We sell garden machines online, straight to owners, and want a robotic lawn mower for family gardens. Laying a boundary wire is what puts buyers off, so this one must be wire-free.

1. 60,000 a year, at no more than 250 euros each ex works. The maker moulds plastics and rubber, casts, forges, machines, presses and bends metal, welds, prints prototypes and assembles electronics, with the usual suppliers of motors, bearings and sensors.
2. It keeps 600 m² mown within eight hours a day, charging included. It runs 1.8 hours on a charge at a mean 50 W. The cut is at least 170 mm wide, with the cutter at 3,000 rpm.
3. Cutting height can be set from 25 to 50 mm, in marked steps.
4. It climbs a 40% slope and turns round in a passage 1 m wide.
5. It finds its way under trees that hide part of the sky, and avoids toys and pets.
6. At most 600 x 480 x 320 mm and 12 kg, so that one courier can carry the carton.
7. To EN 50636-2-107: a stop control on top, a way to disable the machine, and a cutter that stops within 2 s of a stop or a lift.
8. It lives outdoors in sun and rain and is hosed clean: IP66.
9. It takes our 21.6 V, 4.5 Ah pack, 68 x 88 x 50 mm, with three blade contacts.
10. It fits our charging station: 25.6 V and 1.6 A through two sprung contacts, one on each side of the tail, 170 mm apart and 208 mm above the ground, with an infrared beacon on the centre line at 204 mm.
11. It arrives ready to run and survives a 0.6 m drop in its carton. Rubbing along a fence must not mark the body.
12. Owners change blades and battery themselves with a cross-head screwdriver, so that worn parts don't become returns.

The designer's answer:

**What the lawn asks for**

The pack holds 21.6 V x 4.5 Ah = 97 Wh, which is 1.9 hours at 50 W. With passes 150 mm apart at 0.4 m/s, the mower covers 216 m² an hour. 600 m² then takes 2.8 hours of mowing and one recharge of 4.5 Ah / 1.6 A = 2.8 hours.

The slope sets the drive. At 10.4 kg (102 N), a 40% slope pulls back with 38 N and soft grass with about 9 N more. That is 47 N at the wheels.

**Turning in a narrow passage**

Four wheels with steering need linkages and room to shunt. Two driven rear wheels and two free casters in front let the mower turn about the middle of its rear axle, sweeping a circle of about 840 mm. A single front caster would be cheaper, but it gives less support on a side slope and stands where grass should reach the cutter. So there are two, 220 mm apart.

Each caster runs on a bent 7.94 mm stainless rod that holds the roller from one side, which leaves the other side open to shed grass. If one caster carries all 102 N at a 47 mm lever, the rod sees 102 x 47 / 49 mm³ = 98 MPa, against the 205 MPa or so at which 304 steel yields. Each stem can drop 16 mm, and this is also how a lift is sensed: a magnet on the stem falls away from a Hall switch above a closed turret.

**Drive inside the wheels**

Inboard gearmotors would compete with the battery for the space between the wheels, and would need turning shafts sealed through the housing. A 205 mm wheel has room for its own motor. The wheel turns on a fixed axle, and only a still cable enters the body.

Each wheel needs 47 N x 0.1025 m / 2 = 2.4 N·m. A direct motor of 52 mm would have to give all of that itself. Stepped planets at 7.91:1 bring it down to about 0.3 N·m, and the unit is rated 2.5 N·m, 5 at peak. At 270 degrees a second the mower does 0.48 m/s.

The tyre's middle lies between a 6902 and a 608 bearing. The hub shell and cover are die-cast aluminium with their bearing seats turned afterwards. The axle is turned 303 stainless, 18 mm at the neck. A flat about 14 mm wide on the neck stops it turning, and one die-cast beam presses both axles to the chassis floor with eight screws.

**A cutter that forgives stones**

A rigid bar passes every stone's blow to the motor shaft. Five small blades that swing on a disc fold back instead, and each is a cheap stamping. At 3,000 rpm a 2.5 g blade pulls outward with about 19 N, enough to hold it straight in grass. The tips sweep 190 mm. An 88 W motor drives the disc directly: 0.28 N·m x 314 rad/s = 88 W.

The motor stands on a die-cast mount whose fins hang in the disc's draught. I estimate 40 K of rise at rated load, still to be tested.

**Setting the height from above**

A motorised height would add a motor, a driver and a position sensor, so the price aim decides for a knob. The stop button takes the roof over the disc, which puts the knob 79 mm behind the disc's axis. Guide rods would tend to jam when lifted from one side. Two parallel arms, 88 mm long and 30 mm apart, keep the deck level instead. A cam under the knob lifts a pin 52 mm from the pivots, and 240 degrees of turn gives 20 to 60 mm in five level steps.

The deck only rests on the cam, so a bump can push it up, to 26 mm above its middle setting. The arms' arc moves it 4 mm fore and aft at most, inside a 7 mm gap round the cup. Both arms come from one mould.

**Keeping water out of a shape full of holes**

The seam between shell and chassis rises and falls along the body, so I don't trust it alone. It gets foam tape, squeezed from 2 to 1.4 mm. Inside, the main board and lift linkage lie under a second lid with a silicone seal and twelve screws. A folded EPDM bellows closes the floor round the moving deck. Breather vents stop the warm housing from sucking water in as it cools.

**Finding the way**

Satellite fixes alone fail under trees and see no toys; cameras alone drift on a plain lawn. The mower has both. The antenna lies under the plastic rear deck. A stereo camera with a 60 mm base looks forward from a die-cast housing, which also cools its processor.

**Stopping and disabling**

The large red button opens a closed contact, and logic outside the controller then brakes all three motors. A removable key, held by magnets, disables the machine. Two lifted casters brake the cutter.

**Materials at 60,000 a year**

That volume pays for moulds, so most of the body is moulded:
- ASA for the shell and most trim in the sun, polycarbonate for lenses and the glossy panel.
- Glass-filled PP for chassis, lid and deck, which must stay stiff.
- Plain PP for the lower guards, which get kicked.
- TPE for treads and side strips. The strips stand about 3 mm outside the shell and touch first when the mower runs parallel to a fence.

**Cables**

Each wheel's lead runs through its 7 mm axle bore to a sealed plug under the floor. Eleven chassis leads pass the inner lid in three slit grommets. Seven shell leads share one plug.

**Assembly and service**

1. Side panels, casters and lift sensors go on the chassis.
2. The deck drops in on its arms; its 90 mm mount passes the 92 mm opening.
3. Board, antenna and leads follow, then the inner lid.
4. The finished shell is plugged in and screwed on from below, then the knob is fitted.
5. Wheels, bellows, guards, disc, battery and key come last.

For service the knob comes off, then eight screws free the shell. Owners need only the four door screws for the pack and five cross-head screws for the blades.

**Check against the brief**

- Volume: the processes suit it; cycle and assembly times have to be worked out. Cost: not costed, parts and labour have to be priced before release; the hand-set height, shared arm mould and moulded body serve it.
- 600 m² in eight hours: met on paper, 5.6 hours, or about 7 with the pack full again; time lost in turns and to the tapering charge to be tested. Run time: 1.9 hours on paper against 1.8, but with a new pack run flat; draw and reserve to be measured. Cut: met, 190 mm at 3,000 rpm.
- Height: range met, 20 to 60 mm in five steps, but none at 25 mm; the cam needs one there, unless the buyer, still to be asked, settles for 20 or 30.
- Slope: torque not shown yet, straight uphill 2.4 of 2.5 N·m rated with the grass's drag guessed; in turns one wheel may need up to 4.8 of its 5 N·m peak; both to be checked again with the weight of the wheel brakes and rear lift sensing, and a stronger drive chosen if it falls short; grip on wet grass to be tested. Passage: met, 840 mm.
- Navigation under trees and avoiding obstacles: to be tested.
- Size and mass: met as drawn, about 540 x 427 x 281 mm of 600 x 480 x 320 mm and 10.4 of 12 kg; brakes, rear lift sensing and carton have to be added.
- Safety standard: not met yet. Stop control and key are there, but the lift sensors sit at the front only and both casters must hang, so a lift by the tail or by one side doesn't stop the cutter. Before release each rear wheel needs lift sensing too, and two wheels hanging at the tail or on one side must brake it. Both axles are clamped to the floor, so it has to be worked out how each wheel can drop in a lift, as the casters do, and how a switch reads this through the closed housing; then all lifts, the 2 s stop and the standard's probes are to be tested.
- IP66: to be tested. Sun: polycarbonate, PP and TPE need UV-stabilised grades; ageing to be tested.
- Pack and station: met in position (pack 68 x 88 x 50 mm, strips 170 mm apart at 208 mm, receiver at 204 mm) and voltage; docking accuracy to be tested.
- Ready to run: met, it ships fully assembled, with pack and key in place. Carton drop and fence rubbing: to be tested.
- Owner's tools: met. The blade screws carry thread lock, so spares must come coated.

I accept some weak spots. The blade tips pass nearly 120 mm inside the body's side, so a strip along walls stays uncut. The cam lifts one side only, and I estimate up to 0.45 degrees of deck roll. The 84 mm rollers will struggle at kerbs. Two I don't accept. The axle clamp bears on plastic that creeps: the force left after years has to be worked out, and metal put under the flats if it's too little. And the wheels have no holding brake, so a mower switched off on a slope can roll, and into someone. Before release they need a brake that holds without power. Straight down a 40% slope that is 38 N x 0.1025 m / 2, about 2 N·m at each wheel or 0.25 N·m at its rotor. Aslant, the free casters let the nose swing downhill, so one wheel must hold more; how much depends on the centre of gravity and has to be worked out. What kind of brake it is, where it fits in or beside the hub and how it's released have to be worked out. The model doesn't have these brakes or the rear lift sensing yet.

design.py (build123d, millimetres) builds the pieces and their assembly, and ends with product, the parts list, where each made piece names the folder of its shop programs. Its other words: bodies: what moves as one, the first standing still; joins: how the copies of a body hold; joints: a tree, each at 0 in the pose drawn; stops: copies that meet at the end of a range; loops: pins that close a linkage; couples: gears, screws, belts and cables; followers: pushed along until they touch; rolls: how it runs on the floor; springs: their two ends; cables: drawn only; order: each copy with the way it comes from, and how far; show: about six seconds of the product at work; comes_out: pulls right out; along: threaded on before the wire is fixed; slings: cloth or cord fast to two bodies; bends: pressed aside as the other moves; yearly: how many are made in a year; spec: the ratings, loads, sizes and flows of such a product; drives: what moves each axis; unit: two parts of one bought reducer or screw. Part 1 of 4:

FILE: design.py
"""Wire-free robotic lawn mower. x is its left, y its rear; the origin is on the ground under the rear axle."""
import math
from functools import cache

from build123d import *

# ---------------------------------------------------------------- main sizes
WALL, DRAFT = 2.8, 0.7
COVE, RIB_COVE = 1.5, 1.0  # radii of the mouldings' inside corners: between thick walls, and at thin walls, ribs and bosses
SUNK = 0.02  # a boss's cove ends so far under its floor
SIDES = (1, -1)
WHEEL_R = AXLE_Z = 102.5  # over the cleats
FLOOR_Z, FLOOR_TOP = 108, 111  # the chassis floor, underside and top
CASTER_X, CASTER_Y, TRAIL, ROLLER_R, ROLLER_W, CASTER_DROP = 110, -300, 20, 42, 56, 16
DISC_Y, CUT_Z, LIFT, FLOAT = -143, 40, 20, 26  # the blades cut at 20 to 60; a bump lifts the deck off its cam, to FLOAT over the middle
KNOB_Y, KNOB_TURN, KNOB_STEPS = -64, 120, 5
STOP_Y, STOP_TRAVEL = -130, 3
DECK, KNOB = Pos(0, DISC_Y), Pos(0, KNOB_Y)
# thread-forming screws: thread, pilot hole, clearance hole, boss
BIG = dict(d=3.5, pilot=2.8, clear=4.2, boss=7.0, length=13)
SMALL = dict(d=2.9, pilot=2.3, clear=3.5, boss=6.0, length=9.5)


# ---------------------------------------------------------------- drawing helpers
def both(spots):
    """Each spot on the left and on the right."""
    return [(s * p[0], *p[1:]) for p in spots for s in SIDES]


def whole(half):
    """An outline from its left half."""
    return half + [(-p[0], *p[1:]) for p in half[::-1] if p[0]]


def box_of(x0, x1, y0, y1):
    return [(x0, y0), (x1, y0), (x1, y1), (x0, y1)]


def polar(r, angle, at=(0, 0)):
    return at[0] + r * math.cos(math.radians(angle)), at[1] + r * math.sin(math.radians(angle))


def lean(height, draft=DRAFT):
    return abs(height) * math.tan(math.radians(draft))


def contour(points, z, inset=0.0, radius=0.0, least=0.4):
    """A polygon at height z, moved inward by inset, with round corners no tighter than least; a third figure on a corner is its own radius."""
    flat = [Vector(p[0], p[1], z) for p in points]
    turn = math.copysign(1, sum(a.cross(b).Z for a, b in zip(flat, flat[1:] + flat[:1])))
    corners = []
    for k, p in enumerate(flat):
        u, v = (p - flat[k - 1]).normalized(), (flat[(k + 1) % len(flat)] - p).normalized()
        p = p + Vector(-u.Y - v.Y, u.X + v.X) * (turn * inset / (1 + u.dot(v)))
        r = points[k][2] if len(points[k]) > 2 else radius
        if r:
            r, half = max(r - inset * math.copysign(1, turn * u.cross(v).Z), least), math.acos(u.dot(v)) / 2
            corners.append([p - u * (r * math.tan(half)), p + (v - u).normalized() * (r / math.cos(half) - r), p + v * (r * math.tan(half))])
        else:
            corners.append([p])
    edges = []
    for corner, following in zip(corners, corners[1:] + corners[:1]):
        edges += [Edge.make_three_point_arc(*corner)] if len(corner) > 1 else []
        edges.append(Edge.make_line(corner[-1], following[0]))
    return Wire(edges)


def tiers(points, levels, radius=0.0, plane=Plane.XY, least=0.4):
    """The outline lofted straight through levels of (height, inset)."""
    return Solid.make_loft([plane * contour(points, z, inset, radius, least) for z, inset in levels], ruled=True)


def block(points, z0, z1, radius=0.0, inset=0.0, draft=DRAFT, plane=Plane.XY):
    """The outline extruded from z0 to z1, narrowing by the draft (widening, if that is negative)."""
    return tiers(points, [(z0, inset), (z1, inset + math.copysign(lean(z1 - z0, abs(draft)), draft))], radius, plane)


ALONG_Y = Plane((0, 0, 0), x_dir=(1, 0, 0), z_dir=(0, -1, 0))  # outlines in x, z; heights are -y
ALONG_X = Plane.YZ  # outlines in y, z; heights are x


def turned(profile, at=(0, 0), plane=Plane.XY):
    """The section (r, z) revolved about an upright axis; a third figure on a corner is its radius."""
    with BuildPart() as body:
        with BuildSketch(Plane.XZ) as section:
            Polygon(*(p[:2] for p in profile), align=None)
            for r, z, radius in (p for p in profile if len(p) > 2):
                fillet(section.vertices().sort_by_distance((r, z))[0], radius)
        revolve(axis=Axis.Z)
    return body.solid().moved(plane.location * Pos(*at[:2]))


def pin(d, z0, z1, at=(0, 0), draft=DRAFT, plane=Plane.XY):
    """A round of diameter d at z0 that narrows toward z1 by the draft (widens, if that is negative)."""
    r0, r1 = d / 2, d / 2 - math.copysign(lean(z1 - z0, abs(draft)), draft)
    low, high, base = (r0, r1, z0) if z1 > z0 else (r1, r0, z1)
    body = Solid.make_cone(low, high, abs(z1 - z0)) if draft else Solid.make_cylinder(r0, abs(z1 - z0))
    return body.moved(plane.location * Pos(at[0], at[1], base))


def hole(d, z0, z1, at=(0, 0), plane=Plane.XY):
    return pin(d, z0, z1, at, 0, plane)


def sleeve(bore, outside, z0, z1):
    return turned(box_of(bore / 2, outside / 2, z0, z1))


def post(d, seat, root, at, draft=0.5, cove=RIB_COVE):
    """An upright round of diameter d at its seat, whose foot runs in a cove into a floor at the height root."""
    r, foot = d / 2 + lean(seat - root, draft), root - SUNK
    return turned([(0, seat), (d / 2, seat), (r, foot, cove), (r + cove + 0.1, foot), (r + cove + 0.1, foot - 0.5), (0, foot - 0.5)], at)


def pilot(screw, z0, z1, at, plane=Plane.XY):
    """A cored pilot hole, from its mouth z0 to its floor z1."""
    return pin(screw["pilot"], z0, z1, at, 0.5, plane)


def boss(screw, z0, z1, at, plane=Plane.XY):
    """A screw boss, from its seat z0 to its root z1."""
    return pin(screw["boss"], z0, z1, at, -0.5, plane)


def slab(x0, x1, y0, y1, z0, z1):
    return Solid.make_box(abs(x1 - x0), y1 - y0, z1 - z0, Plane((min(x0, x1), y0, z0)))


def side_view(points, x0=-260, x1=260, radius=0.0):
    return block(points, x0, x1, radius, draft=0, plane=ALONG_X)


def front_view(points, y0, y1, radius=0.0):
    return block(points, -y0, -y1, radius, draft=0, plane=ALONG_Y)


def fin(points, x, root, tip, radius=0.0):
    """A plate across x with the outline (y, z): root thick at its top, tip thick at its bottom."""
    z0, z1 = min(p[1] for p in points) - 1, max(p[1] for p in points) + 1
    wedge = front_view([(x - tip / 2, z0), (x + tip / 2, z0), (x + root / 2, z1), (x - root / 2, z1)], -450, 150)
    return wedge & side_view(points, x - 5, x + 5, radius)


def mirror_x(part):
    return mirror(part, Plane.YZ)


def inside_corners(body, where=lambda p: True, hollow=False, least=23.5):
    """The edges at which two faces of a body, or of what stands round a hollow, turn by least degrees or more into an inside corner, and whose middle p lies where it is asked for."""
    sides, found = {}, []
    for face in body.faces():
        for edge in face.edges():
            sides.setdefault(edge, []).append(face)
    for edge, faces in sides.items():
        if len(faces) == 2 and where(edge @ 0.5):
            first, second = (face.normal_at(edge @ 0.5) for face in faces)
            if first.cross(second).dot(edge % 0.5) * (1 if hollow else -1) > math.sin(math.radians(least)):
                found.append(edge)
    return found


def at_height(z):
    return lambda p: abs(p.Z - z) < 0.01


# ---------------------------------------------------------------- the skin
TAIL_Y, TAIL_SEAM, SHELL_EDGE = 107, 214, 0.3  # the tail's rear face, the height of the seam across it, and the shell's edge over the seam
CROWN_Y, CROWN_Z, CROWN_R = -90, 257, 370  # the highest point of the back, and its radius across
CROWN_FALL, NOSE_FALL = 5.6e-4, 1.6e-6  # the back falls with the square of the distance, toward the nose also with its cube
# Ribs of the left half, from under the nose to the tail: shell edge x, y, z; crease x, y; fullness of the flank between them
NOSE_RIBS = [((50, -412, 98), (40, -412, 107), (0, -412, 110)), ((76, -407, 110), (62, -409, 121), (0, -412, 125)), ((96, -402, 116), (78, -405, 133), (0, -411, 138))]
FLANK = [
    (114, -394, 118, 84, -398, 0.38), (138, -380, 115, 87, -380, 0.40), (163, -360, 113, 88, -354, 0.45), (184, -334, 115, 89, -325, 0.52),
    (199, -299, 122, 90, -292, 0.58), (207, -255, 132, 90, -257, 0.62), (210, -210, 141, 90, -224, 0.62), (208, -174, 148, 89, -199, 0.62),
    (197, -147, 155, 88, -180, 0.62), (170, -130, 165, 87, -162, 0.60), (138, -115, 176, 86, -141, 0.58), (115, -91, 182, 83, -108, 0.62),
    (103, -52, 186, 77, -60, 0.66), (91, -6, 196, 70, -6, 0.70), (79, 40, 206, 64, 40, 0.72), (69, 78, 212, 59, 78, 0.74), (61, TAIL_Y, 210, 54, TAIL_Y, 0.74),
]
# The seam between shell and chassis, seen from the side: y, z
SEAM = [(-430, 131), (-403, 131), (-394, 123), (-378, 117), (-360, 114), (-336, 115), (-314, 119), (-303, 124), (-186, 147), (-150, 155), (-130, 166),
        (-114, 177), (-90, 183), (-4, 193), (4, 210), (90, 223), (99, TAIL_SEAM), (150, TAIL_SEAM)]


def crown(x, y):
    """Height of the back."""
    s = y - CROWN_Y
    return CROWN_Z - CROWN_FALL * s * s - NOSE_FALL * max(-s, 0) ** 3 - CROWN_R + math.sqrt(CROWN_R ** 2 - x * x)


def spline(points):
    return Edge.make_spline(points, parameters=list(range(len(points))))


def other(p):
    return Vector(-p.X, p.Y, p.Z)


def rib(edge, crease, middle, full):
    """Points from under the shell's edge, over the flank and the crease, to the middle of the back."""
    inward, up = Vector(crease.X - edge.X, crease.Y - edge.Y), Vector(0, 0, crease.Z - edge.Z)
    lift = Vector(0, 0, 3) + up * 0.15 + inward * 0.012
    handle = edge + inward * 0.33 + up * full
    flank = [edge * (1 - t) ** 3 + (edge + lift) * (3 * t * (1 - t) ** 2) + handle * (3 * t * t * (1 - t)) + crease * t ** 3 for t in (k / 7 for k in range(8))]
    return [edge - lift * 0.86, edge - lift * 0.43, *flank, middle]


@cache
def skin(depth=0.0):
    """The body under the shell's outer face, or under a face that lies depth below it."""
    ribs = [rib(*map(Vector, r), 0.5) for r in NOSE_RIBS]
    for x, y, z, cx, cy, full in FLANK:
        my = cy - 6 * max(0, (-cy - 340) / 60)
        ribs.append(rib(Vector(x, y, z), Vector(cx, cy, crown(cx, cy)), Vector(0, my, crown(0, my)), full))
    sections = []
    for i, points in enumerate(ribs):
        sunk = []
        for j, p in enumerate(points):
            along = ribs[min(i + 1, len(ribs) - 1)][j] - ribs[max(i - 1, 0)][j]
            ways = [b - a for a, b in ((points[max(j - 1, 0)], p), (p, points[min(j + 1, len(points) - 1)])) if a is not b]
            over = Vector(-1, 0, 0) if j == len(points) - 1 else sum((w.normalized() for w in ways), Vector())
            q = p - (Vector(0, -1, 0) if i < 2 else along.cross(over).normalized()) * depth
            sunk.append(Vector(0 if j == len(points) - 1 else q.X, TAIL_Y - depth - (q.Z - TAIL_SEAM) * math.tan(math.radians(DRAFT)) if i == len(ribs) - 1 else q.Y, q.Z))
        *side, middle = sunk
        sections.append(Wire([spline(side), spline([side[-1], middle, other(side[-1])]), spline([other(p) for p in side[::-1]]), Edge.make_line(other(side[0]), side[0])]))
    return Solid.make_loft(sections)


def over_seam(gap=0.0):
    return Solid.extrude(Face(Wire.make_polygon([(-260, y, z + gap) for y, z in SEAM + [(150, 330), (-430, 330)]])), (520, 0, 0))


def plan(z, inset, tail=TAIL_Y):
    """The body's outline seen from above, moved inward by inset."""
    left = [Vector(x, y, z) for x, y in [(0, -412), (38, -411), (74, -406), *(r[:2] for r in FLANK)]]
    points = [other(p) for p in left[:0:-1]] + left
    line = Edge.make_spline(points)
    moved = [p + Vector(0, 0, 1).cross(line.tangent_at(p)) * inset for p in points]
    moved[0].Y = moved[-1].Y = tail
    run = [0.0]
    for a, b in zip(points, points[1:]):
        run.append(run[-1] + (b - a).length)
    return Wire([Edge.make_spline(moved, parameters=run), Edge.make_line(moved[-1], moved[0])])


@cache
def hull(*levels):
    """The outline lofted straight through levels of (height, inset) or (height, inset, tail)."""
    return Solid.make_loft([plan(*level) for level in levels], ruled=True)


def side_wall(z, depth=0.0):
    """Inset of the chassis wall's outer face, which leans in toward the ground, or of a face depth behind it."""
    return lean(225 - z) + depth


def wall_body(depth, z0=40, z1=240):
    return hull((z0, side_wall(z0, depth)), (z1, side_wall(z1, depth)))


# ---------------------------------------------------------------- top shell, panel and lamps
PANEL = whole([(0, -367, 300), (61, -362, 16), (68, -270, 600), (67, -150, 600), (57, -23, 24), (0, -20, 300)])
PANEL_T, GLUE = 1.9, 0.15
UNDER_RECESS = PANEL_T + GLUE + 2.5  # the depth of the shell's inner face under panel and lamps
BEZEL = [(124, -324, 1), (147, -311, 12), (156, -245, 250), (157, -187, 12), (129, -173, 1.5), (128, -250, 400)]
LENS = [(131, -304, 1), (142, -298, 4), (149, -245, 250), (149, -194, 6), (135, -187, 1.5), (134, -250, 400)]
SHELL_POSTS = both([(62, -378, 152), (170, -240, 165.5), (82, -45, 219.5), (48, 93, 220)])  # x, y, the height of the seat; each is reached from below past shield and guards
FOOT_SCREWS, FOOT_SEAT = both([(34, -345)]), 195.5
SPINE_SCREWS, SPINE_SEAT = both([(22, -160)]), 248
KEYS, KEY_D = both([(41.5, -90), (41.5, -59)]), 15
KEYPAD_Z, KEYPAD_SCREWS, BOARD_T, MAT_T = 237, both([(22, -143), (22, -108), (41.5, -74.5), (24, -44)]), 1.6, 1.5  # each key lies between two screws
LAMP_BOARD, LAMP_HOLES = (138, -222, 186), 19  # x, y, top face; half the pitch of its holes
LAMP_SCREWS = both([(LAMP_BOARD[0] - 19, LAMP_BOARD[1] + s * LAMP_HOLES) for s in SIDES])
KEY_MAGNET, HALL_REACH, HALL_NOSE = (0, -222), 23, 10  # a Hall switch's barrel stands so far from its screw, and so far past its seat
KEY_SENSOR, KEY_CATCHES = (0, KEY_MAGNET[1] + HALL_REACH, 237), both([(18, KEY_MAGNET[1])])  # a pair of magnets at each catch holds the key in
CAMERA_LEAD, RAIN_LEAD, STATUS_LIGHT, LEAD_HOLE = (0, -272), (0, -240), (0, -179), 9
KNOB_HOLE, STOP_STEM, STOP_DOME, STOP_GAP = 32.4, 4, 248, 0.1  # the stem stands on the keymat's dome
STOP_ROOF = crown(0, STOP_Y) - 5  # of the well that the dome stands in
SWITCH_H, POST_GAP = 5, 0.2  # a silicone post stands over each switch: the stop opens after 0.9 mm, and its post takes up the rest of the stroke
KEY_FIELD = whole([(27, -100, 4), (37, -114, 3), (59.5, -111, 8), (53.5, -26.5, 20), (0, -24, 300)])
KNOB_FIELD = whole([(25, KNOB_Y - 25, 24), (25, KNOB_Y + 10.5, 24), (7, KNOB_Y + 34, 4)])
DIMPLES = both([(40, 72.5)])
GLAND_D, GLAND_Z, WELL_Z, LUG_R = 35.6, 250.5, 243, 11  # the seat of the knob's O-ring, the floor of its well, its stop
MAT_SEAT = KEYPAD_Z + BOARD_T + MAT_T * 0.8  # the shell's collars squeeze the keymat by a fifth


def under_skin(points, depth, inset=0.0, draft=1.0):
    """What lies over the face at that depth, within an outline that widens upward."""
    return (block(points, 150, 275, inset=inset + lean(60, draft), draft=-draft) - skin(depth)).solids().sort_by(Axis.Z)[-1]


def lamp_outlines(points):
    return [points, [(-p[0], *p[1:]) for p in points]]


def shell_openings():
    """Holes through the panel and the shell under it: place and diameter."""
    return [((0, STOP_Y), STOP_STEM + 0.6), (KEY_MAGNET, LEAD_HOLE), (CAMERA_LEAD, LEAD_HOLE), (RAIN_LEAD, LEAD_HOLE), (STATUS_LIGHT, LEAD_HOLE), *((k, KEY_D + 0.8) for k in KEYS), *((s, BIG["clear"]) for s in SPINE_SCREWS)]


def stop_sector(middle, z0, z1, inset=0.0, outside=24):
    """The knob's lug, or the block that it meets: together they fill what the knob doesn't turn through."""
    half = (180 - KNOB_TURN) / 2
    return block([polar(r, middle + a) for r, a in ((LUG_R, -half), (outside, -half), (outside, half), (LUG_R, half))], z0, z1, inset=inset)


def knob_well():
    """The O-ring's gland, the well with its stop block, and the hole for the shaft"""
    r = KNOB_HOLE / 2
    well = turned([(0, WELL_Z), (r, WELL_Z, RIB_COVE), (r + lean(GLAND_Z - WELL_Z), GLAND_Z), (0, GLAND_Z)]) - stop_sector(90, WELL_Z, WELL_Z + 4)
    return KNOB * (well + [hole(GLAND_D, GLAND_Z, GLAND_Z + 3), pin(GLAND_D, GLAND_Z + 3, 262, draft=-1), hole(LEAD_HOLE, WELL_Z - 2, WELL_Z)])


def shell_holes():
    return [pin(d, MAT_SEAT if at in KEYS else round(crown(*at)) - 8, 262, at, -0.5 * (d > 5)) for at, d in shell_openings()] + [knob_well()]


def shell_bosses():
    """Screw, place, seat and the floor of the pilot hole of each boss that hangs from the shell"""
    return [*((BIG, p, p[2], p[2] + 11.8) for p in SHELL_POSTS), *((SMALL, p, KEYPAD_Z + BOARD_T, KEYPAD_Z + 12) for p in KEYPAD_SCREWS),
            *((SMALL, p, LAMP_BOARD[2], LAMP_BOARD[2] + 22) for p in LAMP_SCREWS), (SMALL, KEY_SENSOR, KEY_SENSOR[2], KEY_SENSOR[2] + 7.6)]


def make_top_shell():
    sunk, well = PANEL_T + GLUE, KEY_D / 2 + 0.4
    with BuildPart() as room:
        add(skin(WALL))
        for outline in [PANEL, *lamp_outlines(BEZEL)]:  # the wall steps down under each recess
            add(under_skin(outline, UNDER_RECESS, -2.5), mode=Mode.SUBTRACT)
        add([boss(screw, seat, 262, at) for screw, at, seat, _ in shell_bosses()], mode=Mode.SUBTRACT)
        add([boss(BIG, FOOT_SEAT - 16, 200, at) for at in FOOT_SCREWS], mode=Mode.SUBTRACT)
        add([pin(9, SPINE_SEAT, 262, at, -1) for at in SPINE_SCREWS], mode=Mode.SUBTRACT)
        add([turned([(0, MAT_SEAT), (KEY_D / 2 + 1.2, MAT_SEAT), (KEY_D / 2 + 2, MAT_SEAT + 1.5), (KEY_D / 2 + 2.2, 262), (0, 262)], at) for at in [*KEYS, (0, STOP_Y)]], mode=Mode.SUBTRACT)  # collars that seal on the keymat
        add(KNOB * (pin(GLAND_D + 3, WELL_Z - 2, 262, draft=-2) - stop_sector(90, WELL_Z - 2, WELL_Z + 2, 2.2, 22.5)), mode=Mode.SUBTRACT)
    with BuildPart() as shell:
        add(skin() & over_seam(SHELL_EDGE))
        add(room.part, mode=Mode.SUBTRACT)
        roots = [*((at, screw["boss"]) for screw, at, *_ in shell_bosses()), *((at, KEY_D + 4) for at in [*KEYS, (0, STOP_Y)]), ((0, KNOB_Y), GLAND_D + 4)]
        fillet(inside_corners(shell, lambda p: p.Y > TAIL_Y - 4 or any(abs(math.dist((p.X, p.Y), at[:2]) - d / 2) < 0.5 for at, d in roots)), RIB_COVE)
        fillet([edge for edge in inside_corners(shell, least=10) if edge.bounding_box().size.Y > 400 and edge.bounding_box().max.Y > TAIL_Y - 6], WALL / 2)  # under the two creases
        for outline in [PANEL, *lamp_outlines(BEZEL)]:
            add(under_skin(outline, sunk, -0.4), mode=Mode.SUBTRACT)
        add([block(outline, 150, 240, inset=1.5, draft=-0.5) for outline in lamp_outlines(LENS)], mode=Mode.SUBTRACT)  # each lens is bonded all round on a land of 2
        add(shell_holes() + [turned([(0, MAT_SEAT), (well, MAT_SEAT), (well - lean(STOP_ROOF - MAT_SEAT), STOP_ROOF, RIB_COVE), (0, STOP_ROOF)], (0, STOP_Y))], mode=Mode.SUBTRACT)
        add([pilot(screw, seat - 0.1, floor, at) for screw, at, seat, floor in shell_bosses()], mode=Mode.SUBTRACT)
        add([pilot(BIG, 196, FOOT_SEAT - 14, at) for at in FOOT_SCREWS], mode=Mode.SUBTRACT)
        add([Solid.make_sphere(6).moved(Pos(*at, crown(*at) + 5.5)) for at in DIMPLES], mode=Mode.SUBTRACT)
    return shell.part


def inlay(points, inset=0.0):
    return under_skin(points, PANEL_T, inset) & skin()


def make_top_panel():
    with BuildPart() as panel:
        add(inlay(PANEL))
        add(pin(15, crown(0, STOP_Y) - 1.2, STOP_SEAT, (0, STOP_Y), 3))  # level seat of the stop button's spring
        add(pin(9, STOP_SEAT - 1, STOP_SEAT + 2, (0, STOP_Y), 3))
        add([hole(d + (0.4 if d > 5 else 0), 200, 265, at) for at, d in [*shell_openings(), ((0, KNOB_Y), KNOB_HOLE)]] + [hole(BIG["clear"], 180, 200, at) for at in FOOT_SCREWS], mode=Mode.SUBTRACT)
        add(block([(-3.5, KNOB_Y + 31), (3.5, KNOB_Y + 31), (0, KNOB_Y + 24)], 250, 260, draft=0) - skin(0.4), mode=Mode.SUBTRACT)  # the mark that the knob is read by
        for field in (KEY_FIELD, KNOB_FIELD):  # the seams round the keys and round the knob
            add(block(field, 248, 260, inset=-0.3, draft=-1) - block(field, 248, 260, inset=0.4, draft=1) - skin(0.4), mode=Mode.SUBTRACT)
    return panel.part


@cache
def make_lamp_bezel_left():
    with BuildPart() as bezel:
        add(inlay(BEZEL))
        add(block(LENS, 150, 240, inset=-0.9, draft=-0.5), mode=Mode.SUBTRACT)
    return bezel.part


def make_lamp_bezel_right():
    return mirror_x(make_lamp_bezel_left())


@cache
def make_lamp_lens_left():
    with BuildPart() as lens:
        add(block(LENS, 150, 240, inset=-0.45, draft=-0.5))
        add(skin(), mode=Mode.INTERSECT)
        add(skin(PANEL_T), mode=Mode.SUBTRACT)
    return lens.part


def make_lamp_lens_right():
    return mirror_x(make_lamp_lens_left())


def make_keymat():
    """Four hollow keys and the stop switch's dome on one sheet that lies on the keypad board; a bead round each is tight in its well."""
    z, r = KEYPAD_Z + BOARD_T, KEY_D / 2
    with BuildPart() as mat:
        add(block(whole([(30, -149), (30, -104), (53, -102), (53, -47), (30, -38)]), z, z + MAT_T, 3, draft=0))
        for key, top, roof in [*((key, round(crown(*key) + 0.8, 1), 2) for key in KEYS), ((0, STOP_Y), STOP_DOME, 1)]:
            add(turned([(0, z), (r + 0.3, z), (r + 0.3, z + 2), (r + 0.75, z + 2.8), (r + 0.75, z + 3.2), (r + 0.25, z + 4), (r, top - 0.8), (r - 0.8, top), (0, top)], key))
            add(turned([(0, z), (6.4, z), (6, top - roof), (1.2 + roof / 2, top - roof), (1 + roof / 2, z + SWITCH_H + POST_GAP), (0, z + SWITCH_H + POST_GAP)], key), mode=Mode.SUBTRACT)
        add([hole(13, z, z + 2, (0, KNOB_Y)), *(hole(SMALL["boss"] + 0.5, z, z + 2, at) for at in KEYPAD_SCREWS)], mode=Mode.SUBTRACT)
    return mat.part


# ---------------------------------------------------------------- spine, stop button and safety key
FOOT = whole([(17, -347, 1.5), (24, -359), (43, -359), (53, -347), (55, -330), (55, -258), (48, -250)])
CRADLE = [(-331, 210), (-250, 243)]  # y, z of the slope that the camera lies on
RIDGE = [(-251.6, 42.7, 247, 35, 254), (-213, 41, 253.5, 27, 260.5), (-163, 38.5, 259.5, 17, 266), (-124, 36.5, 262.5, 34, 265.5), (-103, 26, 262.5, 24, 265)]  # y; half width and height of shoulder and top
SPINE_WALL = 2.2
STOP = whole([(12, STOP_Y - 23), (29, STOP_Y + 6), (21, STOP_Y + 20)])
STOP_TOP, STOP_COLLAR, STOP_SEAT, STOP_FRAME = 269.5, 261.5, 256.5, 266.7
KEY_POCKET, KEY_FLOOR = whole([(34, -249), (24, -214)]), 249.5
RAIN_ISLAND, RAIN_Z, RAIN_PINS = whole([(19, -252), (13, -231)]), 253, both([(4, -240)])
STATUS = whole([(18, -209), (23, -203), (14, -167)])
CAMERA_SCREWS, CAMERA_SEAT = both([(42, -302)]), 225.2


def cradle(y):
    (y0, z0), (y1, z1) = CRADLE
    return z0 + (y - y0) * (z1 - z0) / (y1 - y0)


def spine_body(depth):
    """Foot, cradle and ridge as one body, or a body depth inside them."""
    (y0, z0), (y1, z1) = CRADLE
    drop = depth * 1.1
    top = side_view([(-370, 170), (-370, 189 - drop), (y0 - 2, z0 - 2 - drop), (y0, z0 - drop), (y1 + 10, cradle(y1 + 10) - drop), (y1 + 10, 170)])
    sections = []
    for k, (y, wide, shoulder, narrow, z) in enumerate(RIDGE):
        end = (k == 0) - (k == len(RIDGE) - 1)  # the two end faces lean in
        half = [(wide + 0.8 - depth, 215), (wide - depth, shoulder - depth * 0.6), (narrow - depth * 0.5, z - depth)]
        sections.append(Wire.make_polygon([(x, y + end * (depth + lean(h - 240, 1.5) * math.copysign(1, h - 240)), h) for x, h in whole(half)]))
    with BuildPart() as body:
        add(block(FOOT, 175, 250, 1.5 + depth * 1.6, depth, 1) & top)
        if depth:  # the hollow's edges are the spine's inside corners
            walls = [edge for face in body.faces() if abs(face.normal_at().Z) < 0.1 for edge in face.edges()]
            fillet([edge for edge in walls if walls.count(edge) == 1 and edge.center().Z > 176], SPINE_WALL / 2)
        hump = tiers(whole([(18, -347), (24, -329)]), [(185, depth - 0.2), (201.5 - depth, depth + 0.4), (208.5 - depth, depth + 4.5)])  # between the two screws
        add(hump.fillet(SPINE_WALL / 2, hump.edges().group_by(Axis.Z)[-1]) if depth else hump)
        ridge = Solid.make_loft(sections, ruled=True)
        add(ridge.fillet(SPINE_WALL / 2, inside_corners(ridge, lambda p: p.Z > 216, hollow=True, least=40)) if depth else ridge)
    return body.part


def status_face(sink):
    (y0, *_, z0), (y1, *_, z1) = RIDGE[1:3]
    return side_view([(y0, z0 - sink), (y1, z1 - sink), (y1, 280), (y0, 280)], -40, 40)


def spine_holes():
    return [block(STOP, STOP_COLLAR, 275, 3, -0.4, -1), block(whole([(5, -200), (5, -174)]), 255, 275, 2, 0, -3), pin(LEAD_HOLE, 227, 240, CAMERA_LEAD, -3),
            *(hole(BIG["clear"], 184, 200, at) for at in FOOT_SCREWS), *(hole(2.1, RAIN_Z - SPINE_WALL, RAIN_Z, at) for at in RAIN_PINS)]


def key_pocket():
    pocket = block(KEY_POCKET, KEY_FLOOR, 270, 3, 0, -1) - block(RAIN_ISLAND, KEY_FLOOR - 1, RAIN_Z, 2, draft=3)
    return pocket.fillet(RIB_COVE, pocket.edges().group_by(Axis.Z)[0])


def make_spine():
    island = block(RAIN_ISLAND, KEY_FLOOR - 3, RAIN_Z - SPINE_WALL, 4, SPINE_WALL, 3)
    with BuildPart() as room:
        add(spine_body(SPINE_WALL))
        add([block(KEY_POCKET, KEY_FLOOR - 2, 270, 3, -2, -1) - island.fillet(RIB_COVE, island.edges().group_by(Axis.Z)[-1]), block(STOP, STOP_COLLAR, 275, 3, -2.6, -1)], mode=Mode.SUBTRACT)
        add(block(STATUS, 255, 275, 2, -2, -1) & status_face(3.6), mode=Mode.SUBTRACT)
        add([pin(11, 180, 215, at, -0.5) for at in FOOT_SCREWS] + [boss(BIG, 240, 275, at) for at in SPINE_SCREWS], mode=Mode.SUBTRACT)
        add([boss(SMALL, 205, 240, at) for at in CAMERA_SCREWS] + [pin(7.4, KEY_FLOOR - 3.8, KEY_FLOOR, at, -1) for at in KEY_CATCHES], mode=Mode.SUBTRACT)
    with BuildPart() as spine:
        add([spine_body(0), tiers(STOP, [(STOP_FRAME - 2.2, -5.4), (STOP_FRAME, -4.4)], 3)])  # with the frame round the stop button
        add(room.part, mode=Mode.SUBTRACT)
        fillet(inside_corners(spine, lambda p: p.Z > 190 and any(math.dist((p.X, p.Y), at) < 6 for at in FOOT_SCREWS + CAMERA_SCREWS)), RIB_COVE)
        add(skin(-0.05), mode=Mode.SUBTRACT)
        add(key_pocket(), mode=Mode.SUBTRACT)
        add(block(STATUS, 255, 275, 2, 0, -1) & status_face(1.6), mode=Mode.SUBTRACT)
        add([block(box_of(-2.5, 2.5, y - 0.8, y + 0.8), z, 265, draft=-1) for y, z in ((KEY_POCKET[1][1], 256), (STATUS[0][1], 259.4))], mode=Mode.SUBTRACT)  # room for the gate marks of key and lens
        add([pin(7.4, FOOT_SEAT, 215, at, -1) for at in FOOT_SCREWS] + spine_holes(), mode=Mode.SUBTRACT)
        add([pilot(BIG, 250, SPINE_SEAT + 13.8, at) for at in SPINE_SCREWS] + [pilot(SMALL, 224, 214, at) for at in CAMERA_SCREWS] + [hole(4.2, KEY_FLOOR - 2, KEY_FLOOR, at) for at in KEY_CATCHES], mode=Mode.SUBTRACT)
    return spine.part


def make_status_lens():
    with BuildPart() as lens:
        add(block(STATUS, 255, 275, 2, 0.2, -1) & status_face(1.5))
        add(status_face(0), mode=Mode.SUBTRACT)
    return lens.part


def make_stop_button():
    with BuildPart() as button:
        add(tiers(STOP, [(STOP_COLLAR, 0), (STOP_TOP - 2.5, 0.2), (STOP_TOP, 2.5)], 3))
        add(block(STOP, STOP_COLLAR - 1.5, STOP_COLLAR, 3, -1.8))  # the rim that keeps it under the collar
        add(tiers(STOP, [(STOP_COLLAR - 1.5, 1.8), (STOP_TOP - 3.2, 2), (STOP_TOP - 2, 3.2)], 3), mode=Mode.SUBTRACT)
        add(pin(STOP_STEM - 0.4, STOP_DOME + STOP_GAP, STOP_TOP - 1, (0, STOP_Y), -0.5))  # presses the switch through the keymat
        add([block(box_of(-a, a, STOP_Y - b, STOP_Y + b), STOP_TOP - 1, STOP_SEAT + 2 + STOP_TRAVEL) for a, b in ((4.3, 0.7), (0.7, 4.3))])  # centre the spring and end the stroke
    return button.part


KEY_TOP = [(-250, 254.5), (-213, 260.5)]


def make_safety_key():
    """A U that lies in the spine's pocket; its middle magnet closes the Hall switch under the shell."""
    flank = [(x, y, 3) for x, y in KEY_POCKET[:2]]
    shape = whole([(13.7, -229.8), (19.2, flank[0][1]), *flank])
    top = side_view([(KEY_TOP[0][0], 245), *KEY_TOP, (KEY_TOP[1][0], 245)])
    with BuildPart() as key:
        add(block(shape, KEY_FLOOR, 265, 1.5, 0.2, -1) & top)
        fillet(key.edges().group_by(Axis.Z)[0], RIB_COVE)  # clear of the pocket's cove
        add(block(shape, KEY_FLOOR, 265, 1.5, 2.1, 1) & top.moved(Pos(0, 0, -2)), mode=Mode.SUBTRACT)
        add([pin(d, KEY_FLOOR, 260, at, -0.5) & top.moved(Pos(0, 0, -1)) for d, at in [(9, KEY_MAGNET), *((7, at) for at in KEY_CATCHES)]])
        add([h for d, depth, at in [(6.2, 3.2, KEY_MAGNET), *((4.2, 2.2, at) for at in KEY_CATCHES)] for h in (hole(d, KEY_FLOOR, KEY_FLOOR + depth, at), pin(d - 1.2, KEY_FLOOR + 2, 256.5, at))], mode=Mode.SUBTRACT)
        add([block([(s * 28.5, -244), (s * 26.5, -244), (s * 22.5, -229), (s * 24.5, -229)], 250, 265, 0.6, draft=1) for s in SIDES], mode=Mode.SUBTRACT)  # a finger nail lifts it by these slots
    return key.part


# ---------------------------------------------------------------- vision module
CAMERA = whole([(46, -331), (57, -320), (58, -260), (51, -252)])
CAMERA_TOP, CAP_T = [(-331, 242.5), (-252, 254.5)], 2.5
WINDOW, WINDOW_T, WINDOW_GAP = box_of(-43.5, 43.5, 212, 241), 1.2, 0.5  # the glass lies in a bed of silicone, with a gap all round
LENS_X, LENS_Z, FILL_LAMP_Z, CAMERA_PITS = 30, 228, 234.5, both([(49, 214.8)])
CAP_SCREWS, CAP_SEAT = both([(34, -261)]), 252.5
CAST_PILOT = 2.6  # cored for a 2.9 tapping screw in aluminium
SPREADER, SPREADER_Z, SPREADER_T = whole([(44, -324), (44, -298), (52, -298), (52, -279)]), 238, 1.5
SPREADER_SCREWS, STEREO_SCREWS = both([(32, -292)]), both([(16, -317)])


def over_cradle(rise):
    return side_view([(-340, cradle(-340) + rise), (-240, cradle(-240) + rise), (-240, 280), (-340, 280)], -70, 70)


def over_housing(rise):
    (y0, z0), (y1, z1) = CAMERA_TOP
    slope = (z1 - z0) / (y1 - y0)
    return side_view([(y0 - 10, z0 - 10 * slope + rise), (y1 + 10, z1 + 10 * slope + rise), (y1 + 10, 280), (y0 - 10, 280)], -70, 70)


def camera_plane():
    (y0, z0), (y1, z1) = CAMERA_TOP
    return Plane((0, y0, z0), x_dir=(1, 0, 0), z_dir=(0, z0 - z1, y1 - y0))


def make_camera_housing():
    """Die-cast: it takes the heat of camera and processor from the spreader to the air."""
    y = SPREADER_SCREWS[0][1]
    with BuildPart() as housing:
        add(block(CAMERA, 260, 205, 1.5) & over_cradle(0))
        add(block(CAMERA, 260, 205, 1.5, 2.4, 1.8) & over_cradle(2.2), mode=Mode.SUBTRACT)
        add([b & over_cradle(1) for b in [pin(SMALL["boss"], CAP_SEAT - 1.4, 225, at, -1.6) for at in CAP_SCREWS] + [pin(SMALL["boss"], SPREADER_Z, 215, at, -1.6) for at in SPREADER_SCREWS] + [pin(7.5, CAMERA_SEAT, 215, at, -2) for at in CAMERA_SCREWS]])
        add(block(box_of(-56, 56, y - 1.8, y + 1.8), 222, SPREADER_Z, draft=2) & over_cradle(1))  # the spreader lies on this wall, in thermal paste
        add(over_housing(0), mode=Mode.SUBTRACT)
        add([pin(CAST_PILOT, CAP_SEAT - 1.4, CAP_SEAT - 10.5, at, 1) for at in CAP_SCREWS] + [pin(CAST_PILOT, SPREADER_Z, SPREADER_Z - 8.6, at, 1) for at in SPREADER_SCREWS], mode=Mode.SUBTRACT)
        add([hole(SMALL["clear"], 215, 230, at) for at in CAMERA_SCREWS] + [hole(LEAD_HOLE, 225, 240, CAMERA_LEAD)], mode=Mode.SUBTRACT)
        add(camera_openings(), mode=Mode.SUBTRACT)
        add([cheek_hollow(s) for s in SIDES], mode=Mode.SUBTRACT)
    return housing.part


def cheek_hollow(side):
    return side_view([(-316, 226), (-266, 242), (-266, 248), (-316, 237)], *sorted((side * 56.2, side * 80)), 1)


def camera_openings():
    """The window's recess, the holes behind it for the lenses and the fill lamp, and a pit in each front corner."""
    face = CAMERA[0][1]
    return [front_view(WINDOW, face - 20, face + 0.6 + WINDOW_T, 2), *(hole(15, -face + 1, -face - 5, (s * LENS_X, LENS_Z), ALONG_Y) for s in SIDES), front_view(box_of(-17, 17, FILL_LAMP_Z - 3.5, FILL_LAMP_Z + 3.5), face - 1, face + 5, 3),
            *(hole(2.4, -face + 20, -face - 5.6, at, ALONG_Y) for at in CAMERA_PITS)]


def make_camera_cap():
    top, y0 = camera_plane(), CAMERA_TOP[0][0]
    outline = [(x, (y - y0) / top.y_dir.Y) for x, y in CAMERA]
    badge = whole([(18, 41), (18, 68), (20, 79)])
    with BuildPart() as cap:
        add(tiers(outline, [(0, 0), (1, 0.2), (CAP_T, 2.2)], 1.5, top))
        add(tiers(badge, [(CAP_T - 1.6, 0), (CAP_T + 1.8, 1.4)], 2, top))
        add(block(outline, 0, -2, 1.5, 2.9, 10, top) - block(outline, 0, -2.1, 1.5, 4.8, -10, top))  # the lip that enters the housing
        add(tiers(box_of(-15.5, 15.5, 43.5, 73), [(0, 0), (1.8, 1)], 1.5, top), mode=Mode.SUBTRACT)
        add(tiers(box_of(-19, 19, 67.6, 68.4), [(CAP_T + 1.4, 0.05), (CAP_T + 1.9, 0)], plane=top), mode=Mode.SUBTRACT)  # the seam behind the badge
        add(tiers(box_of(-28, 28, 16, 28), [(CAP_T - 0.6, 0.4), (CAP_T + 0.1, 0)], 2, top), mode=Mode.SUBTRACT)
        add([pin(8.5, CAP_SEAT - 1.4, CAP_SEAT + 2, at, -1) for at in CAP_SCREWS])
        add(cap_holes(), mode=Mode.SUBTRACT)
    return cap.part


def cap_holes():
    return [pin(6, CAP_SEAT, 262, at, -1) + hole(SMALL["clear"], CAP_SEAT - 2, CAP_SEAT, at) for at in CAP_SCREWS]


def make_heat_spreader():
    with BuildPart() as plate:
        add(block(SPREADER, 0, SPREADER_T, 3, draft=0))
        with Locations(*SPREADER_SCREWS, *STEREO_SCREWS):
            Hole(SMALL["clear"] / 2)
    return plate.part


# ---------------------------------------------------------------- height knob
KNOB_FLOOR, KNOB_GRIP, KNOB_TOP, KNOB_D, STEM_D, FLUTES = 248, 264, 278.5, 43, 31, 24
SHAFT_D, SHAFT_FLAT, SHAFT_Z = 8, 3.2, (140, 266)
KNOB_SEAT = SHAFT_Z[1] + 2.5
CATCH_X, CATCH_Z, CATCH_W, CATCH_BARB = 16.8, 268, 4, 0.7  # the cap's two legs: outer face, height of the ledge, width, barb


def d_hole(d, flat, z0, z1, draft):
    return pin(d, z0, z1, draft=draft) & block(box_of(-d, flat, -d, d), z0, z1, draft=draft)


def across(side, points, width):
    """The section (x, z) as a bar of that width, on one side of the knob."""
    return front_view([(side * x, z) for x, z in points], -width / 2, width / 2)


def knob_windows():
    """They form the ledges, drain the knob, and let a pin push the cap's barbs free"""
    return [block(box_of(s * (CATCH_X - 0.6), s * (CATCH_X + 1.4), -CATCH_W / 2 - 0.1, CATCH_W / 2 + 0.1), KNOB_GRIP - 1, CATCH_Z, draft=1) for s in SIDES]


def make_height_knob():
    r, stem = KNOB_D / 2, STEM_D / 2
    with BuildPart() as knob:
        add(turned([(0, KNOB_FLOOR), (stem - 0.3, KNOB_FLOOR), (stem, KNOB_GRIP, RIB_COVE), (r - 2.4, KNOB_GRIP), (r - 0.7, KNOB_GRIP + 1.6), (r - 0.5, KNOB_TOP - 2), (r - 2, KNOB_TOP), (r - 3.3, KNOB_TOP),
                    (r - 3.3, KNOB_TOP - 3), (r - 3.5, KNOB_GRIP + 2.3, RIB_COVE), (stem - 2.2, KNOB_GRIP + 2.3), (stem - 2.5, KNOB_FLOOR + 2.3, RIB_COVE), (6.5, KNOB_FLOOR + 2.3, RIB_COVE), (6.2, KNOB_SEAT), (0, KNOB_SEAT)]))
        with PolarLocations(0, FLUTES):
            add(block(box_of(r - 1.8, r + 0.4, -1.5, 1.5), KNOB_TOP - 2, KNOB_GRIP + 2, 0.8, draft=1))
        add(stop_sector(-90, KNOB_FLOOR, WELL_Z + 1) & pin(STEM_D - 0.6, KNOB_FLOOR, WELL_Z + 1) - pin(2 * LUG_R + 0.4, KNOB_FLOOR, WELL_Z + 1, draft=-DRAFT))
        for s in SIDES:  # a ledge for each leg of the cap, between two guides
            add(across(s, [(CATCH_X + 0.15, CATCH_Z), (r - 2.5, CATCH_Z), (r - 2.5, CATCH_Z + 4.5), (CATCH_X + 0.2, CATCH_Z + 1)], CATCH_W - 0.4))
            add([block(box_of(s * (CATCH_X - 1.4), s * (r - 2.8), y * (CATCH_W / 2 + 0.25), y * (CATCH_W / 2 + 1.65)), KNOB_GRIP + 1, CATCH_Z + 4) for y in SIDES])
        add([d_hole(SHAFT_D + 0.1, SHAFT_FLAT + 0.05, SHAFT_Z[1], KNOB_FLOOR, -0.55), hole(4.5, 260, 270), *knob_windows()], mode=Mode.SUBTRACT)
    return knob.part


def make_knob_cap():
    r = KNOB_D / 2 - 3.3
    with BuildPart() as cap:
        add(turned([(0, KNOB_TOP + 2.5), (r - 6, KNOB_TOP + 2.5), (r - 5.6, KNOB_TOP + 2.1), (r - 0.5, KNOB_TOP + 1.6), (r + 0.8, KNOB_TOP), (r - 0.2, KNOB_TOP), (r - 0.3, KNOB_TOP - 1.2),
                    (r - 1.7, KNOB_TOP - 1.2), (r - 1.9, KNOB_TOP), (r - 6, KNOB_TOP + 0.5), (0, KNOB_TOP + 0.5)]))
        for s in SIDES:
            leg = [(CATCH_X - 1.4, KNOB_TOP + 1), (CATCH_X - 1.2, CATCH_Z - 1.5), (CATCH_X, CATCH_Z - 1.5), (CATCH_X + CATCH_BARB, CATCH_Z - 0.1), (CATCH_X, CATCH_Z - 0.1), (CATCH_X, KNOB_TOP + 1)]
            add(across(s, leg, CATCH_W + 1) & block(box_of(-r, r, -CATCH_W / 2, CATCH_W / 2), KNOB_TOP + 1, CATCH_Z - 2, inset=-0.1))
        with PolarLocations(r - 3, KNOB_STEPS, 90 - KNOB_TURN, 2 * KNOB_TURN, endpoint=True):  # a tick for each 10 mm
            add(slab(-1.8, 1.8, -0.6, 0.6, KNOB_TOP + 1.3, KNOB_TOP + 3), mode=Mode.SUBTRACT)
    return cap.part


CAM_Z, CAM_SEAT, KNOB_SHOULDER = 150, 160, KNOB_FLOOR - 1  # the cam stands on an E-clip; the two flats end here
CAM_GROOVE = (CAM_Z - 0.75, CAM_Z, 6)


def make_knob_shaft():
    low, high = SHAFT_Z
    r = SHAFT_D / 2
    with BuildPart() as shaft:
        add(turned([(0, low), (r - 0.5, low), (r, low + 0.5), (r, high - 0.5), (r - 0.5, high), (0, high)]))
        add([slab(SHAFT_FLAT, r + 1, -r, r, low, CAM_SEAT), slab(SHAFT_FLAT, r + 1, -r, r, KNOB_SHOULDER, high), sleeve(CAM_GROOVE[2], 10, *CAM_GROOVE[:2])], mode=Mode.SUBTRACT)
        add(turned([(0, high), (2, high), (2, high - 9), (1.65, high - 9), (1.65, high - 12), (0, high - 13)]), mode=Mode.SUBTRACT)  # M4
    return shaft.part


# ---------------------------------------------------------------- chassis
SKIRT_TOP, SKIRT_Z, SKIRT_END, SKIRT_SPLIT = 76, 50, -58, -322
ARCH = [(74, 100), (99, SKIRT_TOP)]  # x, z: the wall's lower edge rises over the front comb
RIM, RIM_TOP = whole([(70, -345), (70, -105), (54, -75), (54, 6)]), 124.7  # the sealing wall round boards and deck
LID_SCREWS, LID_SEAT = both([(36, -354), (79, -245), (79, -180), (79, -118), (63, -48), (63, -3)]), 127
TRAY, TRAY_Z = box_of(-58, 58, -336, -232), 98
BOARD_Y, BOARD_Z, BOARD_W, BOARD_ENDS = -278, 122, 122, (-56, 80)
BOARD_SCREWS = both([(49, BOARD_Y - 48), (49, BOARD_Y + 36), (55, BOARD_Y + 74)])
DECK_HOLE, COLLAR_D, COLLAR_Z = 92, 128, 99
RING_CIRCLE = 76  # the screws of the ring that clamps the bellows
RING_SCREWS = [polar(RING_CIRCLE, a, (0, DISC_Y)) for a in range(0, 360, 60)]
CASTERS, CASTER_PLATE_D, CASTER_TOWER = both([(CASTER_X, CASTER_Y)]), 70, 18
CASTER_CIRCLE, CASTER_ROOF = 26, FLOOR_TOP + 3
CASTER_SCREWS = [polar(CASTER_CIRCLE, a, at) for at in CASTERS for a in (30, 150, 270)]
TURRET_TOP, TURRET_T = 157, 2  # a closed turret keeps each stem outside the housing; the lift sensor reads its magnet through the roof
LIFT_SENSORS, SENSOR_Z = both([(CASTER_X, CASTER_Y + HALL_REACH)]), TURRET_TOP + 0.2 + HALL_NOSE
COMB_SCREWS = both([(40, -388), (118, -372)])
SKIRT_SCREWS = both([(182, -290), (188, -167), (89, -72)])
AXLE_SCREWS, TAIL_SCREWS = both([(62, -20), (62, 20), (30, 28)]), both([(16, 68), (47, 74)])
BEAM_Y, BEAM_PEG_D = 16.5, 4
BEAM_SCREWS, BEAM_PEGS = both([(x, s * BEAM_Y) for x in (45, 74) for s in SIDES]), both([(34, BEAM_Y)])
YOKE_T, YOKE_GAP, YOKE_TOP = 2.2, 2.2, 120  # the twin ribs over each axle, which pass under the lid's lip
BRACKET_SCREWS, BRACKET_Z = both([(14, -19), (14, -40)]), 118
SPRING_Y, SHAFT_TOWER = -29, CAM_Z - 1.5

WHEEL_SOCKETS, WHEEL_SOCKET_D, FLOOR_VENT, VENT_D = both([(33.5, -20)]), 11, (0, 32), 12  # all three lie under the axle cover
BATTERY = (34, 19, TAIL_Y, 123, 173)  # half width, front, rear, bottom, top
SOCKET_Y = BATTERY[1] - 3.5  # the middle of its socket, which the lid passes on its way down
PLATE_SCREWS, PLATE_Z, PLATE_T = both([(42, 27), (42, 58)]), BATTERY[4] + 0.5, 1.5
DOOR_SCREWS, DOOR_BOSS = both([(41, 178), (41, 113.5)]), 7  # x, z
IR_EYE = (0, 204)
HORN_SCREWS, HORN_SEAT = [(26, 128), (26, 158)], 94  # y, z; x of the seat
CHARGE_LEAD, CHARGE_HOLE = (20, 203.5), 8  # y, z
STRIP_PEGS, PEG_X, PEG_D = [(-280, 117), (-225, 125.5)], (202, 208), 5  # y, z; x of the wall
BAND_HOOKS, HOOK_W, HOOK_T, HOOK_GRIP = both([(45, -409, 118), (128, -384, 93)]), 10, 2, 3.45  # the barb lies so far behind the wall's face
BAND_PEGS, BAND_PEG_D = both([(24, -411, 116)]), 4
SPEAKER, SPEAKER_D, SPEAKER_SEAT = (135, -205), 36, FLOOR_TOP + 7
SPEAKER_EARS = [(0, s * 23) for s in SIDES]
SPEAKER_SCREWS = [(SPEAKER[0] + x, SPEAKER[1] + y) for x, y in SPEAKER_EARS]
REAR_WALL, SEAT_T, TOWER_D = 3.6, 2.2, 12.6
DRAIN_D = 3  # of the guards that lie outside the sealed housing
SEAM_GAP, SEAM_FOAM = 1.4, 2  # the foam between chassis and shell, fitted and free
FLOOR_RIBS, RIB_T, RIB_TOP = (-253, -176, -151), 1.8, 127  # their y


def over_lower_edge(gap=0.0):
    """All above the chassis wall's lower edge."""
    arch = whole([*ARCH, (260, SKIRT_TOP), (260, 260)])
    return front_view([(x, z + gap) for x, z in arch], -430, -340) + side_view([(-341, SKIRT_TOP + gap), (SKIRT_END - gap, SKIRT_TOP + gap), (SKIRT_END + 2 - gap, FLOOR_Z + gap), (130, FLOOR_Z + gap), (130, 260), (-341, 260)])


def tower(at, seat, foot, depth=0.0):
    """A hollow post with a screw's head under its seat, or a body depth inside it."""
    return pin(TOWER_D - 2 * depth + 2 * lean(seat - foot), foot - depth, seat - depth, at)


def under_floor_bosses():
    """Screw, place and underside of each boss that is screwed into from below"""
    return [*((BIG, at, FLOOR_Z) for at in COMB_SCREWS + SKIRT_SCREWS + AXLE_SCREWS + BEAM_SCREWS + TAIL_SCREWS), *((SMALL, at, FLOOR_Z) for at in RING_SCREWS), *((BIG, at, FLOOR_TOP) for at in CASTER_SCREWS)]


def turret(at, depth=0.0):
    """The room over a caster's stem, or a body that lies depth outside it"""
    r, top = CASTER_TOWER / 2 + 0.75 + 1.2 * depth, TURRET_TOP - TURRET_T + depth
    foot = [(r + 2, FLOOR_TOP), (r + 2, CASTER_ROOF - SUNK), (r, CASTER_ROOF - SUNK, RIB_COVE)] if depth else [(r, FLOOR_TOP)]
    return turned([(0, FLOOR_TOP), *foot, (r - lean(top - FLOOR_TOP), top, RIB_COVE + depth), (0, top)], at)


def hook_pocket(depth=0.0):
    """The nose band's upper hooks and its pegs end in this pocket, which is open to the ground only; or a body depth outside it"""
    front = side_wall(FLOOR_Z, 3.12) - depth * 1.2
    with BuildPart() as pocket:
        add(block(box_of(-54 - depth, 54 + depth, -420, -396 + depth), FLOOR_Z + 1.1 if depth else FLOOR_Z - 2, 123 + depth, 2 + depth))
        add(hull((FLOOR_Z - 2.1, front - 0.02), (126, front + 0.19)), mode=Mode.INTERSECT)
        if not depth:
            fillet(pocket.edges().group_by(Axis.Z)[-1], RIB_COVE)
    return pocket.part


def tall_bosses():
    """Place and seat of each tall boss, which is cored from below"""
    return [*((at, PLATE_Z) for at in PLATE_SCREWS), *((at, SENSOR_Z) for at in LIFT_SENSORS)]


def strip_recess(side, depth):
    return side_view([(-310, 108), (-199, 122), (-188, 150), (-310, 130)], *sorted((side * 190, side * 220)), 3) - wall_body(depth)


def cross_holes():
    """Holes through the chassis wall, by the way that their slide is drawn"""
    half, _, _, bottom, top = BATTERY
    flanks = {s: [*(hole(PEG_D, s * (x - 7), s * 220, at, ALONG_X) for at, x in zip(STRIP_PEGS, PEG_X)), hole(CHARGE_HOLE, s * 76, s * 100, CHARGE_LEAD, ALONG_X),
                  *(pilot(BIG, s * (HORN_SEAT + 0.1), s * (HORN_SEAT - 11.2), at, ALONG_X) for at in HORN_SCREWS)] for s in SIDES}
    return {"+X": flanks[1], "-X": flanks[-1],
            "-Y": [front_view(box_of(x - HOOK_W / 2 - 0.4, x + HOOK_W / 2 + 0.4, z - 1.4, z + HOOK_T), -440, y + 11) for x, y, z in BAND_HOOKS] + [hole(BAND_PEG_D + 0.25, 440, -y - 8, (x, z), ALONG_Y) for x, y, z in BAND_PEGS],
            "+Y": [block(box_of(-half - 1, half + 1, bottom - 1, top + 1), -TAIL_Y + 6, -TAIL_Y - 1, 3, draft=-1, plane=ALONG_Y), hole(8.1, -TAIL_Y + 6, -TAIL_Y - 1, IR_EYE, ALONG_Y), hole(10, -TAIL_Y + 1.2, -TAIL_Y - 1, IR_EYE, ALONG_Y),
                   *(pilot(SMALL, -TAIL_Y - DOOR_BOSS - 0.1, -TAIL_Y + 1.6, at, ALONG_Y) for at in DOOR_SCREWS)]}


def floor_rib(side, y):
    """From the sealing wall, under the lid's flange, out to the chassis wall"""
    outline = [(side * x, z) for x, z in ((70, 105), (70, 119), (88, 119), (100, RIB_TOP), (220, RIB_TOP), (220, 105))]
    return block(box_of(*sorted((side * 70, side * 220)), y - RIB_T / 2, y + RIB_T / 2), FLOOR_TOP - 1, RIB_TOP + 1) & front_view(outline, y - 2, y + 2) & wall_body(WALL - 0.3)


def axle_yoke(x):
    """Twin ribs tie two of the beam's bosses together across the axle, and carry its clamp in place of the floor"""
    near, far, foot, taper = YOKE_GAP / 2, YOKE_GAP / 2 + YOKE_T, FLOOR_TOP - SUNK, lean(YOKE_TOP - FLOOR_TOP, 0.5)
    toe = far + RIB_COVE + 0.1
    half = [(near, foot, RIB_COVE), (near + taper, YOKE_TOP), (far - taper, YOKE_TOP), (far, foot, RIB_COVE), (toe, foot), (toe, foot - 0.5)]
    return front_view(whole(half), -BEAM_Y, BEAM_Y).moved(Pos(x))
